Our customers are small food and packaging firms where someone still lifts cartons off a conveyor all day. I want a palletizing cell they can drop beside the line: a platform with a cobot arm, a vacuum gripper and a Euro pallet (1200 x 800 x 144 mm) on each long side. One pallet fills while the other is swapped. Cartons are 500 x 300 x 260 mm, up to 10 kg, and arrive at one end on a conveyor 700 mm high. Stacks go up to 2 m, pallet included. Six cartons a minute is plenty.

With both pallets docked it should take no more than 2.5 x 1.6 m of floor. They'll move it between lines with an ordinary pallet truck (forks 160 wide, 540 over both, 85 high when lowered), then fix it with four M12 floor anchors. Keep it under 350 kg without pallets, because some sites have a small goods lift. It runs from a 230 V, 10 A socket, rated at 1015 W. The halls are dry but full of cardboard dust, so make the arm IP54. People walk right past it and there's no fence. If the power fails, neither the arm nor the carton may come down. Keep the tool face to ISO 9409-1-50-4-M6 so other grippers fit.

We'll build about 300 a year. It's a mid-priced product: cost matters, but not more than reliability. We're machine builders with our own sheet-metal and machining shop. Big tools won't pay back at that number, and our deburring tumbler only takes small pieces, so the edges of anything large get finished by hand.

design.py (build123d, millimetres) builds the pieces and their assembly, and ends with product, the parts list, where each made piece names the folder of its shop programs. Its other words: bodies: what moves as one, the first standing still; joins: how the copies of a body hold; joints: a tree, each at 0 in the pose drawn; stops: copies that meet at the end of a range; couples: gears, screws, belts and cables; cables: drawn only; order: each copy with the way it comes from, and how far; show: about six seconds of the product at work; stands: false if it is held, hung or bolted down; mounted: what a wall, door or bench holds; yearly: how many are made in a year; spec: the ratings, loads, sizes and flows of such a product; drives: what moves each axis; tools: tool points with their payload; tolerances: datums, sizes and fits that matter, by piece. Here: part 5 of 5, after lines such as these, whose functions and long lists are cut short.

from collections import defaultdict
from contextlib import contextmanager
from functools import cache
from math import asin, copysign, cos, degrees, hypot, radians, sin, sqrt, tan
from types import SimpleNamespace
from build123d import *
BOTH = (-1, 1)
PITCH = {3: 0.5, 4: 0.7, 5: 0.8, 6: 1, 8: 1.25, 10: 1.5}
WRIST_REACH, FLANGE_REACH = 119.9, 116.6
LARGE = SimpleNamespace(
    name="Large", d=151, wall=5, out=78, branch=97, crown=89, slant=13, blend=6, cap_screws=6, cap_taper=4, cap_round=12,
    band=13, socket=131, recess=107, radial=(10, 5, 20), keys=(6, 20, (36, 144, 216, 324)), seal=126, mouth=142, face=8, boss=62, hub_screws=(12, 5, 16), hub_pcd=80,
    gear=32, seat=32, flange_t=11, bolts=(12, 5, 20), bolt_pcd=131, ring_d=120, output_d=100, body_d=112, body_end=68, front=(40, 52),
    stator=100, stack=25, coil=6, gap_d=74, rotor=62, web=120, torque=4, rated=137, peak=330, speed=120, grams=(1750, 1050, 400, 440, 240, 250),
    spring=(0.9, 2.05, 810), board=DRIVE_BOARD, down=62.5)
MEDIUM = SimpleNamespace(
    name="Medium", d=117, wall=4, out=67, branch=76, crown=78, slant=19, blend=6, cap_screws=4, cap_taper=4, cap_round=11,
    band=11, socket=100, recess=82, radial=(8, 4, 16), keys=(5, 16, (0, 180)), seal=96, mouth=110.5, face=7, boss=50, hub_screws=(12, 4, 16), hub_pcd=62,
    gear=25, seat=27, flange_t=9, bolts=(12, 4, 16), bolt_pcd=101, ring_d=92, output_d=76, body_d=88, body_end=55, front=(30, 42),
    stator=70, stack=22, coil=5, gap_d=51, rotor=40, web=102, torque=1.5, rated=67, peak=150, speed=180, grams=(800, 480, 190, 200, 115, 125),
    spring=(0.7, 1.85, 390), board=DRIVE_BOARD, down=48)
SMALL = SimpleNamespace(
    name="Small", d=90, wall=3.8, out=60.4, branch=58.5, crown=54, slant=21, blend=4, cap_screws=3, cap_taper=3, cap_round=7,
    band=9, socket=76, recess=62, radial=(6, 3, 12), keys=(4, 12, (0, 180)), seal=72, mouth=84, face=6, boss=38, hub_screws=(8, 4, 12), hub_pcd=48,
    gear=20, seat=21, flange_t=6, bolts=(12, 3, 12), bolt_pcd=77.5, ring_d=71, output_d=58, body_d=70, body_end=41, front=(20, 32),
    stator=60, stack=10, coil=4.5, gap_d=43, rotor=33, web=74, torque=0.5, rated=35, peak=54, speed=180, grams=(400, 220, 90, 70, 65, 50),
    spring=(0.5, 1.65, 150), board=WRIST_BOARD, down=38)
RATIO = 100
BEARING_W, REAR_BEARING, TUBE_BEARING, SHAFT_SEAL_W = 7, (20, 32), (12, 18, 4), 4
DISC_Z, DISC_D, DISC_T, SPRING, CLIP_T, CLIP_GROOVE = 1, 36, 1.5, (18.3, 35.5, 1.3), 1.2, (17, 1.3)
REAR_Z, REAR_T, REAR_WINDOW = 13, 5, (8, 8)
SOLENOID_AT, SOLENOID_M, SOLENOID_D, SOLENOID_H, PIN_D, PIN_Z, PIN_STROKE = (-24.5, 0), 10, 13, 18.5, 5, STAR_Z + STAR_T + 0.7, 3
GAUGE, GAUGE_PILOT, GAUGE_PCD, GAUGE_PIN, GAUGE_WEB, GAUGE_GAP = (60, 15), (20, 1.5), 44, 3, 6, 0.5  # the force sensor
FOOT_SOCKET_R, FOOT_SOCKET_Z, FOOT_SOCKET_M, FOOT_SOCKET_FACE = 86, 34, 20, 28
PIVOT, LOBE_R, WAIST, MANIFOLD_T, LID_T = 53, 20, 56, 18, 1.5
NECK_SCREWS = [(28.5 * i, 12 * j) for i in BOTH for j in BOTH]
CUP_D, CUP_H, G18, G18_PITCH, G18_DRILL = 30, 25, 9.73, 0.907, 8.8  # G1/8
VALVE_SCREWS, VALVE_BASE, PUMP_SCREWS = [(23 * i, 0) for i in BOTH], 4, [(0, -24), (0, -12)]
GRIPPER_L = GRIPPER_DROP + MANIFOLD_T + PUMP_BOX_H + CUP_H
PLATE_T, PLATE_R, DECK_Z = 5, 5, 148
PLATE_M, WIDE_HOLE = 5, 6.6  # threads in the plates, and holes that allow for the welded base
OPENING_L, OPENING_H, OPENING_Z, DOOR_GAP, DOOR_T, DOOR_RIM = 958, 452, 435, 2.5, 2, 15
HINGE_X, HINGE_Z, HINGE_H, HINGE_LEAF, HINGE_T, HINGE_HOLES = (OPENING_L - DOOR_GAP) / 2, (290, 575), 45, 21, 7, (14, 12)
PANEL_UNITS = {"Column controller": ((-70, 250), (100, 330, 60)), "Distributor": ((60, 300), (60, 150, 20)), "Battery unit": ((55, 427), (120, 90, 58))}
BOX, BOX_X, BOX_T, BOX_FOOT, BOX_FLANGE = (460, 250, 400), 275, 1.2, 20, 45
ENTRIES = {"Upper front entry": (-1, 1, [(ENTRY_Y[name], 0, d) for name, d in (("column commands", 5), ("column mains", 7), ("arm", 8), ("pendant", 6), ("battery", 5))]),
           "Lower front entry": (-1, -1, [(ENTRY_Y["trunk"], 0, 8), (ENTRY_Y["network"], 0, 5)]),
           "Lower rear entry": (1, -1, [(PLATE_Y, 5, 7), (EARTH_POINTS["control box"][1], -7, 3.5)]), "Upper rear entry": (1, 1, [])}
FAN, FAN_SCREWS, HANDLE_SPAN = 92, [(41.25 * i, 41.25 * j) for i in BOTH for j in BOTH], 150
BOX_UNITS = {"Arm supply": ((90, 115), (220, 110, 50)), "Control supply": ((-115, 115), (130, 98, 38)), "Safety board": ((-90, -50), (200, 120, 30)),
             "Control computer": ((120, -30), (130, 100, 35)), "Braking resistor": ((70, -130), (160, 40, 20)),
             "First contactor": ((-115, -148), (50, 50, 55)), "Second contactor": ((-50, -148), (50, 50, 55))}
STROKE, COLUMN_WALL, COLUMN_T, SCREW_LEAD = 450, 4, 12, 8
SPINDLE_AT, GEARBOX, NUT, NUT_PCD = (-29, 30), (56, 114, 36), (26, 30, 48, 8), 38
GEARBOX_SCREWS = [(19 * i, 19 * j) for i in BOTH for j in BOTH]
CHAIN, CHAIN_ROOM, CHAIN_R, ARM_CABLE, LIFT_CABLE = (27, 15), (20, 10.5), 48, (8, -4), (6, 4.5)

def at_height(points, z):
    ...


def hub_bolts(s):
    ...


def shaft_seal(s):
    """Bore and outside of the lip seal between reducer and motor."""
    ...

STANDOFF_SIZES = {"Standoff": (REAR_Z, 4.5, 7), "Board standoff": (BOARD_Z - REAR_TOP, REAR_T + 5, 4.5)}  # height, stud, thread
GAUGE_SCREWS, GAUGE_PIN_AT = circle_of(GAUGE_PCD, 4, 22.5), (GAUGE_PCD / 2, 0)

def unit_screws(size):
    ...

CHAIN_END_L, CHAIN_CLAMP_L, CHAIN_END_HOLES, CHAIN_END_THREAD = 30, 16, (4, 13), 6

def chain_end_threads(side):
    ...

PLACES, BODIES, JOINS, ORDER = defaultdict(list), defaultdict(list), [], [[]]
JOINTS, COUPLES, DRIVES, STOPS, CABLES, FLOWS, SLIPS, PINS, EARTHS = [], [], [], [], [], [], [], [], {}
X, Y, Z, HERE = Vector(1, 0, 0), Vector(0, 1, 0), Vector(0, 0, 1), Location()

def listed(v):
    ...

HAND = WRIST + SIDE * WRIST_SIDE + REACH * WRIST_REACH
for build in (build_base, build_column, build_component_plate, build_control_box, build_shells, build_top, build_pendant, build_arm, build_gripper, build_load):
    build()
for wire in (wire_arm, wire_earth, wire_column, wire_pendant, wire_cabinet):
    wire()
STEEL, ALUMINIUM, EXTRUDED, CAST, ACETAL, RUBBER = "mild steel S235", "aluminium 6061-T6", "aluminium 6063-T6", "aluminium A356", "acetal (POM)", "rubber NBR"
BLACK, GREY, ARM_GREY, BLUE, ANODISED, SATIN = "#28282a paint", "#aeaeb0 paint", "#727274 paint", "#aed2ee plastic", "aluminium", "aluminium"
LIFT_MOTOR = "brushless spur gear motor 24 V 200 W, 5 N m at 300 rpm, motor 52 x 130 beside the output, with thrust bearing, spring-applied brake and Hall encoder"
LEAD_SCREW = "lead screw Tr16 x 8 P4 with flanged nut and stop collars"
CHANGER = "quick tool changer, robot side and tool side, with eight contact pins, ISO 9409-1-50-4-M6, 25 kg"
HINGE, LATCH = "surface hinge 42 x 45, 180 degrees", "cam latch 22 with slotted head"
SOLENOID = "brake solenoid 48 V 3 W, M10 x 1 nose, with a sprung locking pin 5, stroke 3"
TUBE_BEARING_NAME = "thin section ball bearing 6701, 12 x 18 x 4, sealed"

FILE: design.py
def made(folder, material, finish, **more):
    return {"folder": folder, "material": material, "finish": finish, **more}


def bought(what, material, finish, grams, **more):
    return {"bought": what, "material": material, "finish": finish, "grams": grams, **more}


def holes(mouths, m, depth, pitch=None):
    return [{"male": False, "d": m, "pitch": pitch or PITCH[m], "from": listed(p), "to": listed(Vector(p) + depth)} for p in mouths]


def stud(d, pitch, z0, z1):
    return {"male": True, "d": d, "pitch": pitch, "from": [0, 0, z0], "to": [0, 0, z1]}


def unit_threads(size):
    return holes(at_height(unit_screws(size), 0), 4, Z * 8)


def reducer(s):
    return f"strain wave reducer, hollow unit {s.gear}, {RATIO} to 1, with crossed roller bearing"


def motor(s):
    return f"frameless torque motor {s.stator} x {s.stack}, bore {s.rotor}, {s.torque} N m, 48 V, with thermistor"


def bearing(s):
    return f"thin section ball bearing {s.front[0]} x {s.front[1]} x {BEARING_W}, sealed"


def lip_seal(bore, d, width):
    return f"rotary lip seal {bore} x {d} x {width}"


def disc_spring(s):
    return f"disc spring {SPRING[1]} x {SPRING[0]} x {s.spring[0]}, free height {s.spring[1]}, {s.spring[2]} N at {SPRING[2]}"


def standoff(name, grams):
    height, stud_l, thread_l = STANDOFF_SIZES[name]
    return bought(f"hexagon standoff M3 x {height}, male and female", "brass", "brass", grams, threads=[stud(3, 0.5, 0, -stud_l), *holes([(0, 0, height)], 3, -Z * thread_l)])


product = {
    "name": "Mobile palletizing cell: six-axis collaborative robot arm on a lifting column, with vacuum gripper",
    "yearly": 300,
    "pieces": {
        "Fork channel": made("fork_channel", STEEL, BLACK),
        "Front end plate": made("front_end_plate", STEEL, BLACK),
        "Rear end plate": made("rear_end_plate", STEEL, BLACK),
        "Cross rib": made("cross_rib", STEEL, BLACK),
        "Column seat": made("column_seat", STEEL, BLACK),
        "Floor": made("floor", STEEL, BLACK),
        "Left deck": made("left_deck", STEEL, BLACK),
        "Right deck": made("right_deck", STEEL, BLACK),
        "Front cover": made("front_cover", STEEL, BLACK),
        "Rear cover": made("rear_cover", STEEL, BLACK),
        "Pendant bracket": made("pendant_bracket", STEEL, BLACK),
        "Chain bar": made("chain_bar", STEEL, BLACK),
        "Cable duct": made("cable_duct", STEEL, BLACK),
        "Chain sleeve": made("chain_sleeve", STEEL, BLACK),
        "Sleeve hanger": made("sleeve_hanger", STEEL, BLACK),
        "Chain anchor": made("chain_anchor", STEEL, BLACK),
        "Sensor bracket": made("sensor_bracket", STEEL, BLACK),
        "Half shell": made("half_shell", STEEL, GREY),
        "Top rim": made("top_rim", STEEL, GREY),
        "Bottom rim": made("bottom_rim", STEEL, GREY),
        "Door keeper": made("door_keeper", STEEL, GREY),
        "Left-hand door": made("left_hand_door", STEEL, GREY),
        "Right-hand door": made("right_hand_door", STEEL, GREY),
        "Blank plate": made("blank_plate", STEEL, GREY),
        "Lamp plate": made("lamp_plate", STEEL, GREY),
        "Socket plate": made("socket_plate", STEEL, GREY),
        "Inlet plate": made("inlet_plate", STEEL, GREY),
        "Component plate": made("component_plate", STEEL, GREY),
        "Box case": made("box_case", STEEL, GREY),
        "Box end": made("box_end", STEEL, GREY),
        "Box lid": made("box_lid", STEEL, GREY),
        "Outer tube": made("outer_tube", EXTRUDED, ANODISED),
        "Middle tube": made("middle_tube", EXTRUDED, ANODISED),
        "Inner tube": made("inner_tube", EXTRUDED, ANODISED),
        "Column foot": made("column_foot", ALUMINIUM, ANODISED),
        "Middle carrier": made("middle_carrier", ALUMINIUM, "aluminium"),
        "Inner carrier": made("inner_carrier", ALUMINIUM, "aluminium"),
        "Adapter plate": made("adapter_plate", ALUMINIUM, ANODISED),
        "Outer rim": made("outer_rim", "PA6-GF30", "black plastic"),
        "Middle rim": made("middle_rim", "PA6-GF30", "black plastic"),
        "Slider": made("slider", ACETAL, "black plastic"),
        "Slider shim": made("slider_shim", "stainless steel 304", "stainless steel"),
        "Guide pad": made("guide_pad", ACETAL, "black plastic"),
        "Guide shim": made("guide_shim", "stainless steel 304", "stainless steel"),
        "Wide guide pad": made("wide_guide_pad", ACETAL, "black plastic"),
        "Wide guide shim": made("wide_guide_shim", "stainless steel 304", "stainless steel"),
        "Pendant front": made("pendant_front", "ABS", BLUE),
        "Pendant back": made("pendant_back", "ABS", BLUE),
        "Arm foot": made("arm_foot", ALUMINIUM, ANODISED),
        "Large housing": made("large_housing", CAST, ARM_GREY),
        "Medium housing": made("medium_housing", CAST, ARM_GREY),
        "Long small housing": made("long_small_housing", CAST, ARM_GREY),
        "Small housing": made("small_housing", CAST, ARM_GREY),
        "Elbow": made("elbow", CAST, ARM_GREY),
        "Shoulder collar": made("shoulder_collar", ALUMINIUM, ANODISED),
        "Upper elbow collar": made("upper_elbow_collar", ALUMINIUM, ANODISED),
        "Lower elbow collar": made("lower_elbow_collar", ALUMINIUM, ANODISED),
        "Wrist collar": made("wrist_collar", ALUMINIUM, ANODISED),
        "Upper arm tube": made("upper_arm_tube", ALUMINIUM, ANODISED),
        "Forearm tube": made("forearm_tube", ALUMINIUM, ANODISED),
        "Sensor housing": made("sensor_housing", ALUMINIUM, ANODISED),
        "Tool flange": made("tool_flange", ALUMINIUM, ANODISED),
        "Flange lip": made("flange_lip", RUBBER, "black rubber"),
        "Base band": made("large_band", RUBBER, "#5c5c5c plastic"),
        "Large cap": made("large_cap", "ABS", BLUE),
        "Large gasket": made("large_gasket", "foam", "grey rubber"),
        "Large band": made("large_band", RUBBER, "black rubber"),
        "Large hub": made("large_hub", ALUMINIUM, "aluminium"),
        "Large motor shaft": made("large_motor_shaft", "alloy steel 42CrMo4", "bright steel"),
        "Large cable tube": made("large_cable_tube", "stainless steel 304", "stainless steel"),
        "Large circular spline": bought(reducer(LARGE), "alloy steel", "grey steel", LARGE.grams[0]),
        "Large flexspline": bought(reducer(LARGE), "alloy steel", "bright steel", LARGE.grams[1], threads=holes(at_height(hub_bolts(LARGE), LARGE.face), LARGE.hub_screws[1], Z * (LARGE.hub_screws[2] - LARGE.face + 2))),
        "Large wave generator": bought(reducer(LARGE), "alloy steel", "bright steel", LARGE.grams[2]),
        "Large stator": bought(motor(LARGE), "laminated silicon steel", "steel", LARGE.grams[3]),
        "Large windings": bought(motor(LARGE), "copper, potted", "copper", LARGE.grams[4]),
        "Large rotor": bought(motor(LARGE), "steel ring with neodymium magnets", "nickel", LARGE.grams[5]),
        "Large bearing outer ring": bought(bearing(LARGE), "bearing steel", "bright steel", 17),
        "Large bearing inner ring": bought(bearing(LARGE), "bearing steel", "bright steel", 17),
        "Large lip seal": bought(lip_seal(LARGE.seal, LARGE.mouth, LARGE.face - 1), "rubber NBR", "black rubber", 30),
        "Large shaft seal": bought(lip_seal(*shaft_seal(LARGE), SHAFT_SEAL_W), "rubber FKM", "black rubber", 4),
        "Large disc spring": bought(disc_spring(LARGE), "spring steel", "blackened steel", 5),
        "Medium cap": made("medium_cap", "ABS", BLUE),
        "Medium gasket": made("medium_gasket", "foam", "grey rubber"),
        "Medium band": made("medium_band", RUBBER, "black rubber"),
        "Medium hub": made("medium_hub", ALUMINIUM, "aluminium"),
        "Medium motor shaft": made("medium_motor_shaft", "alloy steel 42CrMo4", "bright steel"),
        "Medium cable tube": made("medium_cable_tube", "stainless steel 304", "stainless steel"),
        "Medium circular spline": bought(reducer(MEDIUM), "alloy steel", "grey steel", MEDIUM.grams[0]),
        "Medium flexspline": bought(reducer(MEDIUM), "alloy steel", "bright steel", MEDIUM.grams[1], threads=holes(at_height(hub_bolts(MEDIUM), MEDIUM.face), MEDIUM.hub_screws[1], Z * (MEDIUM.hub_screws[2] - MEDIUM.face + 2))),
        "Medium wave generator": bought(reducer(MEDIUM), "alloy steel", "bright steel", MEDIUM.grams[2]),
        "Medium stator": bought(motor(MEDIUM), "laminated silicon steel", "steel", MEDIUM.grams[3]),
        "Medium windings": bought(motor(MEDIUM), "copper, potted", "copper", MEDIUM.grams[4]),
        "Medium rotor": bought(motor(MEDIUM), "steel ring with neodymium magnets", "nickel", MEDIUM.grams[5]),
        "Medium bearing outer ring": bought(bearing(MEDIUM), "bearing steel", "bright steel", 13),
        "Medium bearing inner ring": bought(bearing(MEDIUM), "bearing steel", "bright steel", 13),
        "Medium lip seal": bought(lip_seal(MEDIUM.seal, MEDIUM.mouth, MEDIUM.face - 1), "rubber NBR", "black rubber", 18),
        "Medium shaft seal": bought(lip_seal(*shaft_seal(MEDIUM), SHAFT_SEAL_W), "rubber FKM", "black rubber", 3),
        "Medium disc spring": bought(disc_spring(MEDIUM), "spring steel", "blackened steel", 4),
        "Small cap": made("small_cap", "ABS", BLUE),
        "Small gasket": made("small_gasket", "foam", "grey rubber"),
        "Small band": made("small_band", RUBBER, "black rubber"),
        "Small hub": made("small_hub", ALUMINIUM, "aluminium"),
        "Small motor shaft": made("small_motor_shaft", "alloy steel 42CrMo4", "bright steel"),
        "Small cable tube": made("small_cable_tube", "stainless steel 304", "stainless steel"),
        "Small circular spline": bought(reducer(SMALL), "alloy steel", "grey steel", SMALL.grams[0]),
        "Small flexspline": bought(reducer(SMALL), "alloy steel", "bright steel", SMALL.grams[1], threads=holes(at_height(hub_bolts(SMALL), SMALL.face), SMALL.hub_screws[1], Z * (SMALL.hub_screws[2] - SMALL.face + 2))),
        "Small wave generator": bought(reducer(SMALL), "alloy steel", "bright steel", SMALL.grams[2]),
        "Small stator": bought(motor(SMALL), "laminated silicon steel", "steel", SMALL.grams[3]),
        "Small windings": bought(motor(SMALL), "copper, potted", "copper", SMALL.grams[4]),
        "Small rotor": bought(motor(SMALL), "steel ring with neodymium magnets", "nickel", SMALL.grams[5]),
        "Small bearing outer ring": bought(bearing(SMALL), "bearing steel", "bright steel", 9),
        "Small bearing inner ring": bought(bearing(SMALL), "bearing steel", "bright steel", 9),
        "Small lip seal": bought(lip_seal(SMALL.seal, SMALL.mouth, SMALL.face - 1), "rubber NBR", "black rubber", 9),
        "Small shaft seal": bought(lip_seal(*shaft_seal(SMALL), SHAFT_SEAL_W), "rubber FKM", "black rubber", 2),
        "Small disc spring": bought(disc_spring(SMALL), "spring steel", "blackened steel", 3),
        "Brake star": made("brake_star", "structural steel S355", "zinc steel"),
        "Brake disc": made("brake_disc", "phosphor bronze", "bronze"),
        "Rear plate": made("rear_plate", ALUMINIUM, "aluminium"),
        "Drive board": made("drive_board", "FR4", "green"),
        "Wrist board": made("wrist_board", "FR4", "green"),
        "Manifold": made("manifold", ALUMINIUM, SATIN),
        "Manifold lid": made("manifold_lid", "aluminium 5052-H32", "aluminium"),
        "Pump housing": made("pump_housing", ALUMINIUM, SATIN),
        "Gripper arm": made("gripper_arm", ALUMINIUM, SATIN),
        "Cup strip": made("cup_strip", ALUMINIUM, SATIN),
        "Gripper cover": made("gripper_cover", "ABS", "black plastic"),
        "Brake solenoid": bought(SOLENOID, "steel", "zinc steel", 16, threads=[stud(SOLENOID_M, 1, 0, -REAR_T)]),
        "Brake pin": bought(SOLENOID, "hardened steel", "bright steel", 3),
        "Circlip": bought("shaft circlip DIN 471 18 x 1.2, groove 17 x 1.3", "spring steel", "blackened spring steel", 1.1, flexible=True),
        "Bearing shim": bought("shim ring for a bearing's outer ring of 32, bore 28, picked from 0.05 to 0.5", "spring steel", "bright steel", 0.35),
        "Tube bearing outer ring": bought(TUBE_BEARING_NAME, "bearing steel", "bright steel", 1.7),
        "Tube bearing inner ring": bought(TUBE_BEARING_NAME, "bearing steel", "bright steel", 1.4),
        "Motor encoder ring": bought("magnetic encoder ring 32, bore 18, 12800 steps", "steel", "dark grey steel", 12),
        "Output encoder ring": bought("absolute magnetic encoder ring 22, bore 12, 19 bit", "steel", "dark grey steel", 6),
        "Encoder reader": bought("twin magnetic encoder read head, SPI, 3.3 V", "plastic", "black plastic", 1),
        "Standoff": standoff("Standoff", 3),
        "Board standoff": standoff("Board standoff", 1.5),
        "Bus plug": bought("board connector 2 x 30 A, one pin and one sleeve, with two single plugs 5 across for 2.5 mm2", "PA6", "white plastic", 3),
        "Phase plug": bought("coded single-pole board connector 30 A with its plug, 5 across", "PA6", "black plastic", 1.5),
        "Signal plug": bought("keyed board connector with its latching plug, 4 poles 1 A, pitch 1.25", "PA6", "white plastic", 0.3),
        "Force sensor": bought("six-axis force and torque sensor 60 x 15, 500 N, 20 N m, fivefold overload, 24 V, with tool input and output board", "aluminium", "dark grey steel", 110,
                               threads=holes(at_height(GAUGE_SCREWS, 0), 4, Z * 7.2) + holes(at_height(GAUGE_SCREWS, GAUGE[1]), 4, -Z * 7.2)),
        "Tool socket": bought("M8 panel socket, 8 poles, 24 V 2 A, with its plug", "brass", "nickel", 8, threads=[stud(8, 1.25, 0, -10)]),
        "Changer head": bought(CHANGER, "aluminium", "aluminium", 60),
        "Changer neck": bought(CHANGER, "aluminium", "aluminium", 140, threads=holes(at_height(NECK_SCREWS, LID_T), 4, Z * 10)),
        "Valve block": bought("two-channel vacuum valve block 24 V with non-return valves, release valves that are shut without power, sensors, controller with RS-485, two inputs and two outputs, and base gasket", "plastic", "dark grey plastic", 70),
        "Vacuum pump": bought("twin-head brushless diaphragm vacuum pump 24 V 10 W, 12 l/min, 80 % vacuum", "plastic and steel", "dark grey plastic", 120, threads=holes(at_height(PUMP_SCREWS, 0), 3, Z * 8)),
        "Pivot screw": bought("hollow banjo screw M10 x 25 with hexagon socket, thread lock", "stainless steel", "stainless steel", 15, threads=[stud(10, 1.5, -10, -25)]),
        "Friction washer": bought("fibre and rubber friction washer 10.2 x 32 x 1.2", "rubber NBR", "dark grey rubber", 1),
        "Pivot seal": bought("sealing washer 10 x 18 x 1.2", "rubber NBR", "black rubber", 0.3),
        "Cup fitting": bought("barbed suction cup fitting G1/8 with a filter seat", "aluminium", "aluminium", 4, threads=[stud(G18, G18_PITCH, 4.5, 0)]),
        "Cup filter": bought("push-in mesh filter 5.5 x 3 for a suction cup fitting, 40 um", "PA6", "white plastic", 0.05),
        "Suction cup": bought("bellows suction cup 30", "silicone", "#d8d8d8 plastic", 3),
        "Base socket": bought("circular connector M20 with its angled plug, 2 poles 30 A, 4 signal poles and earth", "brass", "nickel", 90, threads=[stud(FOOT_SOCKET_M, 1.5, 0, -14)]),
        "Cable clip": bought("P-clip for an 8 mm cable, M4", "PA6", "black plastic", 1),
        "Lift motor": bought(LIFT_MOTOR, "steel and zinc", "dark grey steel", 1900, threads=holes(at_height(GEARBOX_SCREWS, 0), 5, -Z * 10) + holes(at_height(GEARBOX_SCREWS, -GEARBOX[2]), 5, Z * 10)),
        "Lift motor output": bought(LIFT_MOTOR, "steel", "bright steel", 68),
        "Lead screw": bought(LEAD_SCREW, "steel C45", "bright steel", 720),
        "Lead nut": bought(LEAD_SCREW, "phosphor bronze", "bronze", 150),
        "Chain end": bought(f"end bracket with cable clamp and M3 inserts, for a drag chain {CHAIN[0]} x {CHAIN[1]}, inside {CHAIN_ROOM[0]} x {CHAIN_ROOM[1]}, radius {CHAIN_R}", "PA6-GF30", "black plastic", 16,
                            threads=[t for side in BOTH for t in holes(chain_end_threads(side), 3, Z * -side * CHAIN_END_THREAD)]),
        "Pallet sensor": bought("diffuse optical sensor 24 V, PNP, 150 mm", "plastic", "black plastic", 20),
        "Spine plug": bought("hole plug 54", "LDPE", "black plastic", 10),
        "Cover plug": bought("hole plug 28", "LDPE", "black plastic", 3),
        "Hinge frame leaf": bought(HINGE, "zinc", GREY, 45, threads=holes([(HINGE_HOLES[0], -HINGE_T, HINGE_HOLES[1] * j) for j in BOTH], 5, Y * (HINGE_T - 0.5))),
        "Hinge door leaf": bought(HINGE, "zinc", GREY, 35, threads=holes([(-HINGE_HOLES[0], -HINGE_T, HINGE_HOLES[1] * j) for j in BOTH], 5, Y * (HINGE_T - 0.5))),
        "Door pull": bought("recessed pull 38 x 90, snap-in, 2 mm", "ABS", "black plastic", 15),
        "Latch housing": bought(LATCH, "PA6-GF30", "black plastic", 10, threads=[stud(22, 1.5, 5, -DOOR_T)]),
        "Latch cam": bought(LATCH, "steel", "blackened steel", 35),
        "Latch ring": bought("bezel nut M22 x 1.5", "PA6-GF30", "black plastic", 2, threads=holes([(0, 0, 0)], 22, Z * 5, 1.5)),
        "Panel nut": bought("panel nut M22 x 1.5", "PA6-GF30", "black plastic", 2, threads=holes([(0, 0, 0)], 22, Z * 6, 1.5)),
        "Dome lamp": bought("dome lamp 50, red, orange, yellow and green, 24 V 1 W, M12 plug", "PC", "#77787a plastic", 60, threads=[stud(22, 1.5, 0, -12)]),
        "Push button": bought("push button 22, 24 V, one make contact, M12 plug", "plastic", "black plastic", 35, threads=[stud(22, 1.5, 0, -12)]),
        "Network socket": bought("RJ45 panel socket 22", "plastic", "black plastic", 20, threads=[stud(22, 1.5, 0, -12)]),
        "Air coupling": bought("bulkhead air coupling, spare, shut", "brass", "nickel", 60, threads=[stud(22, 1.5, 0, -12)]),
        "Mains inlet": bought("IEC appliance inlet with switch and fuse, C14, 230 V 10 A, snap-in, 2 mm", "PA6-GF30 V0", "black plastic", 30),
        "Grommet": bought("rubber grommet 8 x 14", "rubber EPDM", "black rubber", 2),
        "Column grommet": bought("rubber grommet 8 x 14 for 4 mm walls", "rubber EPDM", "black rubber", 1),
        "Column controller": bought("lifting column controller, 230 V in, two motor outputs 24 V 15 A, safe stop input", "plastic", "white plastic", 2600, threads=unit_threads(PANEL_UNITS["Column controller"][1])),
        "Distributor": bought("eight-port M12 distributor 24 V with 19-core trunk", "PA6", "#d0d0c8 plastic", 400, threads=unit_threads(PANEL_UNITS["Distributor"][1])),
        "Battery unit": bought("24 V 6 A battery buffer unit, lithium iron phosphate 25.6 V 3 Ah, with 10 W charger and enable input", "plastic", "dark grey plastic", 1000, threads=unit_threads(PANEL_UNITS["Battery unit"][1])),
        "Arm supply": bought("power supply 230 V to 48 V, 1200 W", "aluminium", "aluminium", 1700, threads=unit_threads(BOX_UNITS["Arm supply"][1])),
        "Control supply": bought("power supply 230 V to 24 V, 150 W", "aluminium", "aluminium", 550, threads=unit_threads(BOX_UNITS["Control supply"][1])),
        "Safety board": bought("safety control board 24 V, two processors, with two-channel stop and 0.5 s delay, two monitored contactor outputs, 47 ohm precharge and 30 A fuse, tool output 24 V 1 A, 16 inputs and 16 outputs", "aluminium", "#3f6b45 plastic", 600, threads=unit_threads(BOX_UNITS["Safety board"][1])),
        "Control computer": bought("fanless control computer 24 V 25 W", "aluminium", "dark grey steel", 600, threads=unit_threads(BOX_UNITS["Control computer"][1])),
        "Braking resistor": bought("braking resistor 3 ohm 100 W", "aluminium", "aluminium", 250, threads=unit_threads(BOX_UNITS["Braking resistor"][1])),
        **{name: bought("DC contactor 48 V 50 A, coil 24 V 2 W, with mirror contact", "PBT-GF30 V0", "black plastic", 180, threads=unit_threads(BOX_UNITS[name][1])) for name in ("First contactor", "Second contactor")},
        "Box fan": bought("fan 92 x 25, 24 V 3 W", "PBT-GF30", "black plastic", 90, threads=holes(at_height(FAN_SCREWS, 0), 4, Z * 10)),
        "Box filter": bought("air filter frame 92 with mat", "PA6", "black plastic", 30, threads=holes(at_height(FAN_SCREWS, 0), 4, Z * 10)),
        "Box handle": bought("bridge handle 150, M6", "PA6-GF30", "black plastic", 80, threads=holes([(HANDLE_SPAN / 2 * i, 0, 0) for i in BOTH], 6, Z * 13)),
        "Box foot": bought("hexagon spacer 19 x 20, M5 male and female", "steel", "zinc steel", 48, threads=[stud(PLATE_M, PITCH[PLATE_M], 0, -PLATE_T), *holes([(0, 0, BOX_FOOT)], PLATE_M, -Z * 13)]),
        "Touch screen": bought("touch screen 12.1 inch with driver board, 24 V 8 W", "glass", "#1c1c1e plastic", 650),
        "Emergency stop": bought("emergency stop button 22, mushroom 32, two break contacts", "plastic", "#d8232a plastic", 40, threads=[stud(22, 1.5, 0, -12)]),
        "Power button": bought("lit push button 12, 24 V", "plastic", "#c8c8c8 plastic", 6, threads=[stud(12, 0.75, 0, -10)]),
        "Freedrive button": bought("push button 12, 24 V, one make contact", "plastic", "black plastic", 6, threads=[stud(12, 0.75, 0, -10)]),
        "Pendant bush": bought("flanged spacer bush 8 x 6.5, flange 14, bore 3.2", "PA6", "black plastic", 0.8),
        "Button nut": bought("panel nut M12 x 0.75", "brass", "nickel", 2, threads=holes([(0, 0, 0)], 12, Z * 3, 0.75)),

        "Earth lug": bought("earth ring lug M5 with toothed lock washer", "tinned copper", "nickel", 2),
        "Earth screw": {"bought": "ISO4762 M5x12"},
        "Floor grommet": bought("rubber grommet 28 x 35", "rubber EPDM", "black rubber", 4),
        "Cable holder": bought("slit strain relief grommet for a 14 hole, slot 8.3 x 2.5", "rubber NBR", "black rubber", 0.9),
        "Hub grip": bought("slit strain relief insert for a 10 bore, slot 8.3 x 2.5", "rubber NBR", "black rubber", 1),
        "Gap pad": bought("soft thermal gap pad 22 x 18 x 6.5, 3 W/mK, self-adhesive", "silicone", "grey rubber", 7),
        **{name: bought("membrane cable entry plate for a 170 x 30 slot in 2 mm sheet, dust-tight, pierced for each cable", "rubber EPDM", "black rubber", 28) for name in ENTRIES},
        "Pendant gland": bought("strain relief gland M12 x 1.5 for a 6 mm cable", "PA6", "black plastic", 3, threads=[stud(12, 1.5, 0, -8)]),
        "Gland nut": bought("gland locknut M12 x 1.5", "PA6", "black plastic", 1, threads=holes([(0, 0, 0)], 12, Z * 5, 1.5)),
        "Clinch nut": {"bought": "CLINCH M4"},
        "Port seal": {"bought": "ORING 5x1.5"},
        "Earth stud": {"bought": "STUD M5x12"},
        "Earth nut": {"bought": "ISO4032 M5"},
        "Passage plug": {"bought": "ISO4026 M5x5"},
        "Shell screw": {"bought": "TAPPING 2.9x13"},
        "Bush screw": {"bought": "TAPPING 2.9x19"},
        "Dowel 8x20": {"bought": "ISO2338 8x20"},
        "Dowel 6x12": {"bought": "ISO2338 6x12"},
        "Dowel 6x20": {"bought": "ISO2338 6x20"},
        "Dowel 5x16": {"bought": "ISO2338 5x16"},
        "Dowel 4x12": {"bought": "ISO2338 4x12"},
        "Button screw M5x16 with thread lock": {"bought": "ISO7380 M5x16", "finish": "blackened steel"},
        "Button screw M4x12": {"bought": "ISO7380 M4x12", "finish": "zinc steel"},
        "Pallet": bought("Euro pallet 1200 x 800", "pine", "pine", 22000, prop=True),
        "Carton": bought("filled carton 500 x 300 x 260", "card", "#b9a171 paint", 8000, prop=True),
        "Cap screw M3x16": {"bought": "ISO4762 M3x16"},
        "Sunk screw M3x8": {"bought": "ISO10642 M3x8"},
        "Button screw M5x10 with thread lock": {"bought": "ISO7380 M5x10", "finish": "zinc steel"},
        "Sunk screw M5x20": {"bought": "ISO10642 M5x20"},
        "Cap screw M5x16": {"bought": "ISO4762 M5x16"},
        "Sunk screw M4x12": {"bought": "ISO10642 M4x12"},
        "Sunk screw M6x25": {"bought": "ISO10642 M6x25"},
        "Button screw M5x12 with thread lock": {"bought": "ISO7380 M5x12", "finish": "blackened steel"},
        "Cap screw M10x30": {"bought": "ISO4762 M10x30"},
        "Button screw M4x8": {"bought": "ISO7380 M4x8"},
        "Button screw M3x5": {"bought": "ISO7380 M3x5"},
        "Button screw M5x8 with thread lock": {"bought": "ISO7380 M5x8"},
        "Button screw M4x10": {"bought": "ISO7380 M4x10"},
        "Button screw M6x12": {"bought": "ISO7380 M6x12"},
        "Button screw M3x6": {"bought": "ISO7380 M3x6", "finish": "zinc steel"},
        "Sunk screw M5x10": {"bought": "ISO10642 M5x10", "finish": "blackened steel"},
        "Cap screw M8x35": {"bought": "ISO4762 M8x35"},
        "Cap screw M5x20": {"bought": "ISO4762 M5x20"},
        "Cap screw M4x16": {"bought": "ISO4762 M4x16"},
        "Sunk screw M4x16": {"bought": "ISO10642 M4x16"},
        "Cap screw M3x12": {"bought": "ISO4762 M3x12"},
        "Cap screw M4x12": {"bought": "ISO4762 M4x12"},
        "Sunk screw M3x12": {"bought": "ISO10642 M3x12"},
        "Cap screw M6x12": {"bought": "ISO4762 M6x12"},
        "Cap screw M4x50": {"bought": "ISO4762 M4x50"},
    },
    "bodies": dict(BODIES),
    "joins": JOINS,
    "joints": JOINTS,
    "couples": COUPLES,
    "stops": STOPS,
    "drives": DRIVES,
    "tools": [{"on": "Pump housing-1", "at": listed(HAND - Z * (FLANGE_REACH + GRIPPER_L)), "payload_kg": 10}],
    "cables": CABLES,
    "order": ORDER[0],
    "mounted": ["Fork channel-1", "Fork channel-2"],  # by four M12 floor anchors; these and the mains cord belong to the site and are left out
    "stands": False,
    # The bare pieces of these pairs are screwed together, their dowel holes reamed through both, and the two kept as a pair
    "tolerances": {"together": [["Column foot", "Outer tube"], ["Adapter plate", "Inner tube"], ["Arm foot", "Large hub"], ["Large housing", "Large hub"], ["Large housing", "Shoulder collar"]]},
    "show": [
        {"move": {"lower lift": 80, "upper lift": 80}, "seconds": 0.8},
        {"move": {"lower lift": STROKE, "upper lift": STROKE, "base": -25, "shoulder": 73, "elbow": -32, "wrist 1": -41, "wrist 2": 10, "wrist 3": -25}, "seconds": 2},
        {"move": {"base": -109, "wrist 2": 0, "wrist 3": -109}, "seconds": 1.5},
        {"move": {"shoulder": 68, "elbow": -37.5, "wrist 1": -30.5}, "seconds": 0.7},
        {"move": {"shoulder": 73, "elbow": -32, "wrist 1": -41}, "seconds": 0.5},
        {"move": {"base": 0, "wrist 3": 0}, "seconds": 1.5},
        {"move": {"lower lift": 0, "upper lift": 0, "shoulder": 0, "elbow": 0, "wrist 1": 0}, "seconds": 2}],
    # Power: the arm with its control box takes 615 W at most, and the two lift motors, which run together, 200 W each
    "spec": {"grams": 314700, "volts": 230, "watts": 615 + 2 * 200, "flows": FLOWS, "mates": [["Tool flange-1", "PCD 50"], ["Adapter plate-1", "PCD 170"]]},
}
